We sell ISO 15552 air cylinders, and customers with a 63 mm bore ask for a way to hinge the cylinder at its rear end so that it can drive levers, flaps and tipping tables.
We need a rear clevis mounting: a fork with its pivot pin, fixed to the cylinder's rear cover, that takes the single eye of a foot or wall bracket.

1. It fits the standard cover: a spigot 45 mm across and 4 mm high (recess to H11), and four M8 threads, 16 mm deep, on a 56.5 mm square. The pivot axis is 32 ±0.2 mm from the cover face.
2. It takes the standard eye: 39.4 to 39.8 mm wide, bored 16 H9, nose radius up to 17 mm, neck no wider than the nose. The standard sets the fork gap at 40 H14 and the width over the fork at 70 h14.
3. It swings 45 degrees each way, up to 60 full cycles a minute. Throughout the swing, nothing may reach more than 16 mm from the pivot axis toward the bracket's base.
4. It carries the cylinder's full force at 10 bar, push and pull, and takes 1.5 times that without lasting bend.
5. It stays within the 75 mm square of the cover, except along the pivot, where 86 mm overall is allowed.
6. It weighs no more than 320 g without mounting screws, which we supply separately.
7. It works in damp factory air from -10 to +60 °C, with no regular greasing.
8. A fitter can take the pivot out and refit it with hand tools.
9. We expect to sell 20,000 a year. It is a mid-priced catalogue accessory, so unit cost matters.

## Design

**What the cylinder asks of its hinge**

1. **Load.** A 63 mm piston at 10 bar gives π/4 × 63² × 1.0 MPa = 3,117 N. The rod side gives less, but I use 3,117 N both ways. Each side of the fork carries 1,559 N. When the cylinder pushes, the pin presses toward the flange; when it pulls, the pin loads the lug noses and the four screws.

2. **What is already fixed.** The gap and outside width leave lugs just under 15 mm thick. I set the gap at 40.2 mm and the outside at 69.6 mm, both inside their tolerances, so each lug is 14.7 mm. Free to choose are the body's form and material, the bearing, and how the pin is held.

**One light body instead of plate and lugs**

3. **Welded steel loses on mass.** The standard widths call for lugs nearly 15 mm thick. Two in steel, 29 mm wide with round noses and bored 18 mm, weigh 2 × 728 mm² × 14.7 mm × 7.85 g/cm³ = 168 g, and a 16 × 78 mm pin adds about 124 g. That leaves 28 g of the 320 g for a base plate, or about 0.7 mm of steel.

4. **An extruded U-section loses on screw access.** The screws sit 28.25 mm from the centre and the lugs span 20.1 to 34.8 mm, so a full-length lug covers all four screw heads. Most of each lug would have to be milled away again.

5. **A die-cast aluminium body wins.** At 20,000 a year a die should pay for itself, and the lugs can be cast narrow enough to leave the screws open. A380 fills thin walls well and yields at about 160 MPa. The flange is 73 mm square, inside the cover's outline.

**Lugs between the screws**

6. **Outline.** Each lug tapers at 10 degrees a side from about 37 mm wide at the flange to a nose of 14.5 mm radius. That nose keeps inside the 16 mm limit and leaves 5.5 mm of metal over an 18 mm bush seat. The net section beside the seat is (29.4 − 18) × 14.7 = 168 mm², so the pull gives 1,559 / 168 = 9.3 MPa. A fourfold peak at the bore's edge would still be under 40 MPa.

7. **Hollow roots.** A solid root would be far thicker than the walls around it and would shrink into pores. I core it from the cylinder side with a slot 28 × 6.5 mm at its start. The hollow ends in a saddle that leaves a 3.5 mm arch round the bush seat. The thinnest wall beside it is the outer one, about 2.2 mm. Under push the arch bridges about 5.2 mm: a 1 mm strip at 7 MPa sees 7 × 5.2² / 8 = 24 N·mm, or about 12 MPa.

**Seating on the cover**

8. **Centring.** A ring 51.5 mm outside surrounds a recess 45 mm across and 5 mm deep. The recess is 1 mm deeper than the spigot, so the flange seats on its face and not on the spigot.

9. **Hollow flange.** Pockets 6.5 mm deep between ring and rim leave a 3 mm floor. Round each screw a full-depth pad takes the clamping. Webs tie ring to pads and stop 0.4 mm short of the face, so they cannot hold the flange off the cover.

10. **Screw seats.** A counterbore leaves 6.5 mm under the head, so an M8 × 20 screw enters the cover by 13.5 mm. The seat is 14.3 mm across: a knurled head of 13.27 mm still fits when the screw lies 0.5 mm off centre. At 8 N·m the screw pulls about 8 / (0.2 × 0.008) = 5,000 N, against 779 N of load each. The head then presses on the casting with 5,000 / 47.5 mm² = 105 MPa.

11. **Flange bending.** From screw centre to lug edge is about 9.5 mm, so the moment is 779 × 9.5 = 7,400 N·mm. The pad there is about 16 mm wide and 9.5 mm thick, which gives about 30 MPa.

**A pivot that runs dry**

12. **Bearing.** Stainless steel running dry on bare aluminium would gall. A plain solid bronze bush needs regular grease, and at 22 mm outside diameter it would cut the nose wall from 5.5 to 3.5 mm. Wrapped steel bushes lined with bronze and PTFE have only a 1 mm wall. Two of them, 16 × 18 × 14 mm, carry 3,117 / (2 × 16 × 14) = 7 MPa. At 60 cycles a minute the pin's surface slides 25 mm a second on average, which is slow for this lining.

13. **Bush position.** Each bush lies 0.2 mm under the outer cheek and 0.5 mm under the inner one. The eye slides in without catching, and the cheeks guide it with 0.4 to 0.8 mm of play.

14. **Pin.** It is 15.97 mm across, in stainless steel 303, which resists damp and turns easily. The bushes' centres are 27.6 mm from the middle. With a 39.4 mm eye the bending moment is 1,559 × (27.6 − 9.85) = 27,700 N·mm, and the stress is 27,700 / 400 = 69 MPa. Annealed 303 yields at 205 MPa or more.

15. **Holding the pin.** An M16 bolt and nut need about 69.6 + 10 + 14.8 = 94 mm, over the 86 mm limit. Two DIN 471 circlips need only a 78 mm pin and come off with pliers. Their grooves leave about 1.5 mm of end float, so the pin turns freely.

**Where draft meets the standard**

16. **Outer cheeks.** A draft of 1.5 degrees over the 37 mm lug height would shift each cheek by 1 mm, more than h14 allows. Two slides in the die form these cheeks upright, so they need no milling.

17. **Inner cheeks.** These are cast with draft and milled parallel. The stock is 0.3 mm at the nose and grows to about 1.3 mm at the root. The cutter leaves R2 corners and stays 0.2 mm above the cast floor.

**Making**

- Body: die-cast, parted at the mounting face. Pockets and hollows are cored along the pull, and one stepped pin forms each screw hole with its seat. The recess wall and inner cheeks are milled, the body is tumbled, and both bush seats are drilled and reamed in line last, so that tumbling cannot spoil them.
- Pin: turned end for end from bar, ground centreless for the fit in the bushes, passivated.
- Bought: two bushes ordered 14 mm long, and two circlips 16 × 1.

**Assembly**

1. Wash the body and gauge bores, gap and recess.
2. Press a bush into each lug from outside, with an anvil under that lug's inner cheek. A 20-degree lead-in guides it, and the mandrel stops on the outer cheek.
3. Slide the pin through both bushes and spring a circlip into the groove at each end.
4. Check that the pin turns by hand.

On the machine, the fitter screws the flange down, takes off one circlip, draws the pin, puts the fork over the eye and refits both.

**Check against the brief**

- Cover fit: met. Recess 45 mm, 5 mm deep; holes 9 mm on a 56.5 mm square; axis at 32 mm, with the ±0.2 mm to be gauged on production parts.
- Eye fit: met. Gap 40.2 mm, outside 69.6 mm. The fork floor is 22.5 mm from the axis, and 20.3 mm where the R2 corners meet the cheeks, so a 17 mm nose clears by at least 3.3 mm.
- Swing and the 16 mm limit: met. The noses reach 14.5 mm. At 45 degrees the screw heads reach (35.4 − 17.5) × 0.707 = 12.7 mm.
- Load: the sums leave room at 1.5 times full force; a proof load and a fatigue run are to be tested.
- Size: met. Flange 73 mm against 75 mm, pin 78 mm against 86 mm.
- Mass: met, about 280 g of the 320 g allowed: body 140 g, pin 124 g, bushes and circlips 13 g.
- Damp and temperature: to be tested. From 20 to 60 °C the aluminium outgrows the bush by about 0.007 mm, against a nominal press fit of 0.04 mm.
- No regular greasing: the bushes run dry. The pin may turn in the plain eye instead, so it gets a light film of grease there at fitting. Life is to be tested.
- Hand tools: met, with circlip pliers.
- Cost: not costed. Quotes for the die, casting, machining and bought parts must show before release that the die pays for itself.

**Trade-offs I accept**

- The screw seats run into the flange's rounded edge and leave a lip of about 0.8 mm. It carries no load but can be dented.
- The lug roots freeze late and may still hold some pores. Their mean stress is only about 4 MPa.
- The back of each circlip overlaps the outer cheek by only about 0.4 mm; the ears overlap by more.
- The gap between cylinder and bracket can pinch fingers. The machine's guards must cover it. Your instructions to customers must say so.

design.py (build123d, millimetres) builds the pieces and their assembly, and ends with product, the parts list, where each made piece names the folder of its shop programs. Its other words: bodies: what moves as one, the first standing still; joins: how the copies of a body hold; joints: a tree, each at 0 in the pose drawn; order: each copy with the way it comes from, and how far; show: about six seconds of the product at work; stands: false if it is held, hung or bolted down; mounted: what a wall, door or bench holds; part_of: the larger machine; carries: the load of its use; yearly: how many are made in a year; spec: the ratings, loads, sizes and flows of such a product.

FILE: design.py
import math

from build123d import *


# ISO 15552 mounting MP2, 63 bore
SCREW_SQUARE = 56.5
SCREW_HOLE = 9  # clears M8
SEAT_HEIGHT = 6.5  # metal under the screw heads
RECESS_D = 45  # H11, on the cylinder's spigot
RECESS_DEPTH = 5
PIN_HEIGHT = 32
FORK_GAP = 40.2  # 40 H14, guides the eye
FORK_WIDTH = 69.6  # 70 h14
PIVOT_D = 16
THRUST = 3117  # newtons at 10 bar

# Flange
SIDE = 73
FLANGE_T = 9.5
CORNER_R = 5.5
EDGE_R = 1.5
SEAT_D = 14.3  # takes the knurled head of an ISO 4762 M8, wherever the screw lies in its hole
SEAT_FILLET = 0.5
DIMPLE_D = 7.5
DIMPLE_DEPTH = 1

# Cylinder side
RING_D = 51.5
RECESS_CHAMFER = 0.8
RECESS_FILLET = 0.5
RIM = 3
PAD_R = 12.5
POCKET_DEPTH = 6.5
POCKET_CORNER_R = 5
POCKET_FILLET = 1.5
POCKET_EDGE_R = 0.5
WEB_WIDTH = 15.5  # over a pair of webs
WEB_LENGTH = 12  # runs into ring and pad
WEB_DROP = 0.4
SLOT_WIDTH = 6
SLOT_DEPTH = 3.5  # the two on -X
SHALLOW_SLOT_DEPTH = 0.8  # the two on +X
SLOT_FILLET = 0.5

# Lugs
NOSE_R = 14.5
LUG_TAPER = 10
LUG_EDGE_R = 0.8
INNER_EDGE_R = 2  # as cast, before the cheek is milled
ROOT_FILLET = 1.5
FORK_FILLET = 2
LUG_CORE_X = 29.5  # each lug's root is cored out from the pocket under it
LUG_CORE_LENGTH, LUG_CORE_WIDTH, LUG_CORE_DEPTH = 28, 6.5, 18
LUG_CORE_WALL = 3.5  # the arch left round the bush seat
LEAD_IN, LEAD_ANGLE = 1, 20  # for pressing the bushes in

# Die casting
DRAFT = 1.5
CORE_DRAFT = 4
DEEP_DRAFT = 2.5  # on lug cores, screw pins and slides
STOCK = 0.3  # the least on machined faces
FLOOR_CLEAR = 0.2  # cutters stay this far off the cast floors

# Wrapped bush, ISO 3547, in an H7 seat
BUSH_D = 18
BUSH_OVERSIZE = 0.04  # press fit
BUSH_LENGTH = 14  # ordered to length, +-0.25, to lie just under both cheeks
BUSH_LEAD = 0.6
BUSH_CHAMFER = 0.2
BUSH_JOINT = 0.25  # set square to the thrust
BUSH_SETBACK = 0.2  # under the outer cheek, on which the press mandrel stops

# Circlip DIN 471 16 x 1, and its groove
GROOVE_D = 15.2
GROOVE_WIDTH = 1.1
CLIP_T = 1
CLIP_BACK = 2.2
CLIP_EAR = 3.7
CLIP_EAR_WIDTH = 3.4
CLIP_HOLE = 1.7
CLIP_GAP = 3.3
CLIP_EAR_R = 1.5
CLIP_OFFSET = CLIP_BACK / 5  # the ring thins toward its ears

# Pin
PIN_D = PIVOT_D - 0.03  # f8
PIN_LENGTH = 78
PIN_CHAMFER = 1
GROOVE_SPAN = 71  # between the grooves: leaves 1 of end float over the widest fork


def tan(angle):
    return math.tan(math.radians(angle))


# The body's frame: mounting face on z = 0, lugs toward +Z, pin along X
PARTING = Plane.XY
PIVOT = Plane((0, 0, PIN_HEIGHT), x_dir=(0, 0, 1), z_dir=(1, 0, 0))
CAST_CHEEK = Plane((FORK_GAP / 2 - STOCK, 0, PIN_HEIGHT + NOSE_R), z_dir=(1, 0, -tan(DRAFT)))
LEAD_START = FORK_WIDTH / 2 - LEAD_IN
SCREWS = GridLocations(SCREW_SQUARE, SCREW_SQUARE, 2, 2).locations
UPRIGHT = (Align.CENTER, Align.CENTER, Align.MIN)


def core(d, length, angle):
    """A round core along Z that narrows from d by its draft."""
    return Solid.make_cone(d / 2, d / 2 - length * tan(angle), length)


def at_height(edges, z):
    return edges.filter_by(Plane.XY).filter_by_position(Axis.Z, z - 0.01, z + 0.01)


def make_lug():
    """The lug on +X, as cast. Its foot reaches down through the flange's rounded edge."""
    foot = FLANGE_T - EDGE_R
    shoulder = Vector(0, PIN_HEIGHT) + Vector(NOSE_R, 0).rotate(Axis.Z, LUG_TAPER)
    root = shoulder.X + (shoulder.Y - foot) * tan(LUG_TAPER)
    with BuildPart() as lug:
        with BuildSketch(Plane.YZ):
            with BuildLine():
                flanks = Polyline((-shoulder.X, shoulder.Y), (-root, foot), (root, foot), shoulder)
                ThreePointArc(flanks @ 1, (0, PIN_HEIGHT + NOSE_R), flanks @ 0)
            make_face()
        extrude(amount=FORK_WIDTH / 2)
        split(bisect_by=CAST_CHEEK)
        for side, radius in ((0, INNER_EDGE_R), (-1, LUG_EDGE_R)):
            cheek = lug.faces().sort_by(Axis.X)[side]
            fillet(cheek.edges().filter_by(lambda e: e.center().Z > FLANGE_T), radius)
    return lug.part


def make_lug_core():
    """The hollow in the lug on +X. It passes outside the ring and ends in a saddle under the bush seat."""
    with BuildPart() as hollow:
        with BuildSketch(Plane.XY.offset(POCKET_DEPTH - POCKET_FILLET)), Locations((LUG_CORE_X, 0)):
            SlotOverall(LUG_CORE_LENGTH, LUG_CORE_WIDTH, rotation=90)
        extrude(amount=LUG_CORE_DEPTH, taper=DEEP_DRAFT)
        with Locations(PIVOT):
            Cylinder(BUSH_D / 2 + LUG_CORE_WALL, SIDE, mode=Mode.SUBTRACT)
        fillet(hollow.edges().filter_by_position(Axis.Z, PIN_HEIGHT - NOSE_R, PIN_HEIGHT), POCKET_FILLET)
    return hollow.part


def make_webs(slot_depth):
    """A pair of webs along X, with the slot between them."""
    top = Plane.XY.offset(WEB_DROP)
    with BuildPart() as webs:
        with Locations(top):
            Box(WEB_LENGTH, WEB_WIDTH, POCKET_DEPTH - WEB_DROP, align=UPRIGHT)
            Box(WEB_LENGTH, SLOT_WIDTH, slot_depth - WEB_DROP, align=UPRIGHT, mode=Mode.SUBTRACT)
        draft(webs.faces().filter_by(Axis.Y), top, -CORE_DRAFT)
    return webs.part


def make_ring():
    """The centring ring, still solid, on a foot that sinks into the pockets' floor."""
    with BuildPart() as ring:
        add(core(RING_D, POCKET_DEPTH, -CORE_DRAFT))
        with Locations((0, 0, POCKET_DEPTH)):
            Cylinder(RING_D / 2 + 2 * POCKET_FILLET, POCKET_FILLET, align=UPRIGHT)
        fillet(at_height(ring.edges(), POCKET_DEPTH).sort_by(SortBy.RADIUS)[0], POCKET_FILLET)
    return ring.part


def make_casting():
    """What the die forms: mounting face toward -Z, pin along X."""
    lug, lug_core, ring = make_lug(), make_lug_core(), make_ring()
    webs, shallow_webs = make_webs(SLOT_DEPTH), make_webs(SHALLOW_SLOT_DEPTH)
    with BuildPart() as casting:
        # Flange and lugs
        with BuildSketch(PARTING):
            RectangleRounded(SIDE, SIDE, CORNER_R)
        extrude(amount=FLANGE_T)
        draft(casting.faces().filter_by(Axis.Z, reverse=True), PARTING, DRAFT)
        fillet(at_height(casting.edges(), FLANGE_T), EDGE_R)
        add([lug, lug.mirror(Plane.YZ)])
        fillet(casting.edges(Select.NEW), ROOT_FILLET)

        # Hollow between rim and screw pads
        with BuildSketch(PARTING) as hollow:
            Rectangle(SIDE - 2 * RIM, SIDE - 2 * RIM)
            with GridLocations(SCREW_SQUARE + 2 * PAD_R, SCREW_SQUARE + 2 * PAD_R, 2, 2):
                RectangleRounded(4 * PAD_R, 4 * PAD_R, PAD_R, mode=Mode.SUBTRACT)
            fillet(hollow.vertices().group_by(SortBy.DISTANCE)[-1], POCKET_CORNER_R)
        extrude(amount=POCKET_DEPTH, mode=Mode.SUBTRACT)
        draft(casting.faces(Select.LAST).filter_by(Axis.Z, reverse=True), PARTING, -CORE_DRAFT)
        fillet(casting.faces().sort_by(Axis.Z)[0].inner_wires().edges(), POCKET_EDGE_R)
        fillet(at_height(casting.edges(), POCKET_DEPTH), POCKET_FILLET)

        # Centring ring, tied to each pad by two webs
        with PolarLocations(RING_D / 2, 2, start_angle=135, angular_range=180):
            add(webs)
        with PolarLocations(RING_D / 2, 2, start_angle=-45, angular_range=180):
            add(shallow_webs)
        add(ring)
        fillet(at_height(casting.edges(), SLOT_DEPTH).filter_by(GeomType.CIRCLE), SLOT_FILLET)

        # Lug roots, cored out
        with PolarLocations(0, 2):
            add(lug_core, mode=Mode.SUBTRACT)

        # Recess with its bevelled mouth, and the dimple behind it
        add(core(RECESS_D - 2 * STOCK, RECESS_DEPTH + FLOOR_CLEAR, CORE_DRAFT), mode=Mode.SUBTRACT)
        fillet(casting.edges(Select.LAST).group_by(Axis.Z)[-1], RECESS_FILLET)
        add(core(RECESS_D + 2 * RECESS_CHAMFER, 2 * RECESS_CHAMFER, 45), mode=Mode.SUBTRACT)
        with Locations((0, 0, FLANGE_T - DIMPLE_DEPTH)):
            add(core(DIMPLE_D, DIMPLE_DEPTH, -CORE_DRAFT), mode=Mode.SUBTRACT)

        # Screw holes and their seats, each pair cored by one stepped pin
        with Locations(SCREWS):
            add(core(SCREW_HOLE, SEAT_HEIGHT, -DEEP_DRAFT), mode=Mode.SUBTRACT)
            with Locations((0, 0, SEAT_HEIGHT)):
                add(core(SEAT_D, FLANGE_T, -DEEP_DRAFT), mode=Mode.SUBTRACT)
        fillet(at_height(casting.edges(Select.LAST), SEAT_HEIGHT).group_by(SortBy.LENGTH)[-1], SEAT_FILLET)
    return casting.part


def make_body():
    casting = make_casting()
    with BuildPart() as body:
        add(casting)

        # Wall of the recess, milled to H11 above its cast floor
        Cylinder(RECESS_D / 2, RECESS_DEPTH, align=UPRIGHT, mode=Mode.SUBTRACT)
        fillet(at_height(body.edges(Select.LAST), RECESS_DEPTH).sort_by(SortBy.LENGTH)[-1], RECESS_FILLET)

        # Inner cheeks, milled parallel because their draft is more than H14 allows
        with BuildSketch(Plane.XZ), Locations((0, FLANGE_T + FLOOR_CLEAR)):
            RectangleRounded(FORK_GAP, PIN_HEIGHT + NOSE_R, FORK_FILLET, align=(Align.CENTER, Align.MIN))
        extrude(amount=SIDE / 2, both=True, mode=Mode.SUBTRACT)

        # Bush seats, each with a lead-in from outside
        with Locations(PIVOT):
            Cylinder(BUSH_D / 2, SIDE, mode=Mode.SUBTRACT)
        with PolarLocations(0, 2), Locations(PIVOT.offset(LEAD_START)):
            add(core(BUSH_D, 2 * LEAD_IN, -LEAD_ANGLE), mode=Mode.SUBTRACT)
    return body.part


def make_pin():
    with BuildPart() as pin:
        Cylinder(PIN_D / 2, PIN_LENGTH)
        chamfer(pin.edges().filter_by(GeomType.CIRCLE), PIN_CHAMFER)
        with BuildSketch(Plane.XY.offset(GROOVE_SPAN / 2), Plane.YX.offset(GROOVE_SPAN / 2)):
            Circle(PIVOT_D / 2)
            Circle(GROOVE_D / 2, mode=Mode.SUBTRACT)
        extrude(amount=GROOVE_WIDTH, mode=Mode.SUBTRACT)
    return pin.part


def make_bush():
    with BuildPart() as bush:
        Cylinder((BUSH_D + BUSH_OVERSIZE) / 2, BUSH_LENGTH, align=UPRIGHT)
        outside = bush.faces().filter_by(GeomType.CYLINDER)[0]
        chamfer(bush.edges().filter_by(GeomType.CIRCLE), BUSH_LEAD, BUSH_LEAD * tan(LEAD_ANGLE), reference=outside)
        Hole(PIVOT_D / 2)
        chamfer(bush.edges().filter_by(GeomType.CIRCLE).group_by(SortBy.RADIUS)[0], BUSH_CHAMFER)
        Box(BUSH_JOINT, BUSH_D, BUSH_LENGTH, align=(Align.CENTER, Align.MAX, Align.MIN), mode=Mode.SUBTRACT)
    return bush.part


def make_circlip():
    """Sprung into its groove, with the ears toward -Y."""
    inner = GROOVE_D / 2
    tip = inner + CLIP_EAR
    across = (CLIP_GAP + CLIP_EAR_WIDTH) / 2
    down = math.sqrt((tip - CLIP_HOLE) ** 2 - across**2)
    with BuildPart() as circlip:
        with BuildSketch() as flat:
            Rectangle(CLIP_GAP + 2 * CLIP_EAR_WIDTH, 2 * tip, align=(Align.CENTER, Align.MAX))
            Circle(tip, mode=Mode.INTERSECT)
            with Locations((0, CLIP_OFFSET)):
                Circle(inner + CLIP_BACK - CLIP_OFFSET)
            fillet(flat.vertices().filter_by(lambda v: v.Y < 0), CLIP_EAR_R)
            Circle(inner, mode=Mode.SUBTRACT)
            Rectangle(CLIP_GAP, 2 * tip, align=(Align.CENTER, Align.MAX), mode=Mode.SUBTRACT)
            with Locations((-across, -down), (across, -down)):
                Circle(CLIP_HOLE / 2, mode=Mode.SUBTRACT)
        extrude(amount=CLIP_T)
    return circlip.part


HEEL_Z = FLANGE_T - EDGE_R
HEEL_Y = SIDE / 2 - HEEL_Z * tan(DRAFT) - EDGE_R
RISE = PIN_HEIGHT - HEEL_Z
TILT = math.degrees(math.atan2(RISE, HEEL_Y) + math.asin((NOSE_R - EDGE_R) / math.hypot(RISE, HEEL_Y)))
POSE = Pos(0, 0, NOSE_R) * Rot(180 + TILT, 0, 0) * Pos(0, 0, -PIN_HEIGHT)

if __name__ == "__main__":
    body, pin, bush, circlip = make_body(), make_pin(), make_bush(), make_circlip()
    ends = [POSE * PIVOT.location * Rot(0, flip, 0) for flip in (0, 180)]
    assembly = Compound(children=[
        POSE * body,  # Body-1
        *[end * Pos(0, 0, FORK_WIDTH / 2 - BUSH_SETBACK - BUSH_LENGTH) * bush for end in ends],  # Bush
        ends[0] * pin,  # Pin-1
        *[end * Pos(0, 0, (GROOVE_SPAN + GROOVE_WIDTH - CLIP_T) / 2) * circlip for end in ends],  # Circlip
    ])

STROKE_AXIS = Plane(POSE).z_dir
SHOW_TURN = 90

product = {
    "name": "Rear clevis mounting for a 63 mm ISO 15552 cylinder",
    "yearly": 20000,
    "part_of": "pneumatic cylinder drive",
    "pieces": {
        "Body": {"folder": "body", "material": "aluminium A380", "finish": "grey cast aluminium"},
        "Pin": {"folder": "pin", "material": "stainless steel 303", "finish": "stainless steel"},
        "Bush": {"bought": f"wrapped composite bush {PIVOT_D} x {BUSH_D} x {BUSH_LENGTH}", "finish": "tin-plated steel",
                 "material": "mild steel strip with sintered bronze and PTFE lining", "grams": 5.6},
        "Circlip": {"bought": "shaft circlip DIN 471 16 x 1, groove 15.2 x 1.1", "finish": "zinc steel",
                    "material": "spring steel", "grams": 0.76},
    },
    "bodies": {"fork": ["Body-1", "Bush-1", "Bush-2"], "pin": ["Pin-1", "Circlip-1", "Circlip-2"]},
    "joins": [["Bush-1", "Body-1", "press"], ["Bush-2", "Body-1", "press"],
              ["Circlip-1", "Pin-1", "snap"], ["Circlip-2", "Pin-1", "snap"]],  # spread with pliers
    "stands": False,  # four M8 x 20 screws hold it to the cylinder's rear cover
    "mounted": ["Body-1"],
    "joints": [{"name": "swing", "type": "hinge", "on": "fork", "moves": "pin", "at": [0, 0, NOSE_R], "axis": [1, 0, 0]}],
    "order": [
        {"put": ["Body-1"]},
        {"put": ["Bush-1"], "from": [1, 0, 0], "travel": 20},
        {"put": ["Bush-2"], "from": [-1, 0, 0], "travel": 20},
        {"put": ["Pin-1"], "from": [1, 0, 0], "travel": 80},
        {"put": ["Circlip-1"], "from": [1, 0, 0], "travel": 10},
        {"put": ["Circlip-2"], "from": [-1, 0, 0], "travel": 10},
    ],
    "show": [{"move": {"swing": angle}, "seconds": 1.5} for angle in (SHOW_TURN, -SHOW_TURN, SHOW_TURN, 0)],
    "carries": [{"on": ["Pin-1"], "newtons": THRUST, "way": STROKE_AXIS}],
    "spec": {
        "size": [PIN_LENGTH, None, None],
        "grams": 285,
        "mates": [["Body-1", "ISO mounting 63", POSE.position, -STROKE_AXIS], ["Body-1", "ISO clevis 63"]],
        "loads": [{"on": "Pin-1", "newtons": THRUST, "way": STROKE_AXIS * way, "at": [0, 0, NOSE_R]} for way in (1, -1)],
    },
}
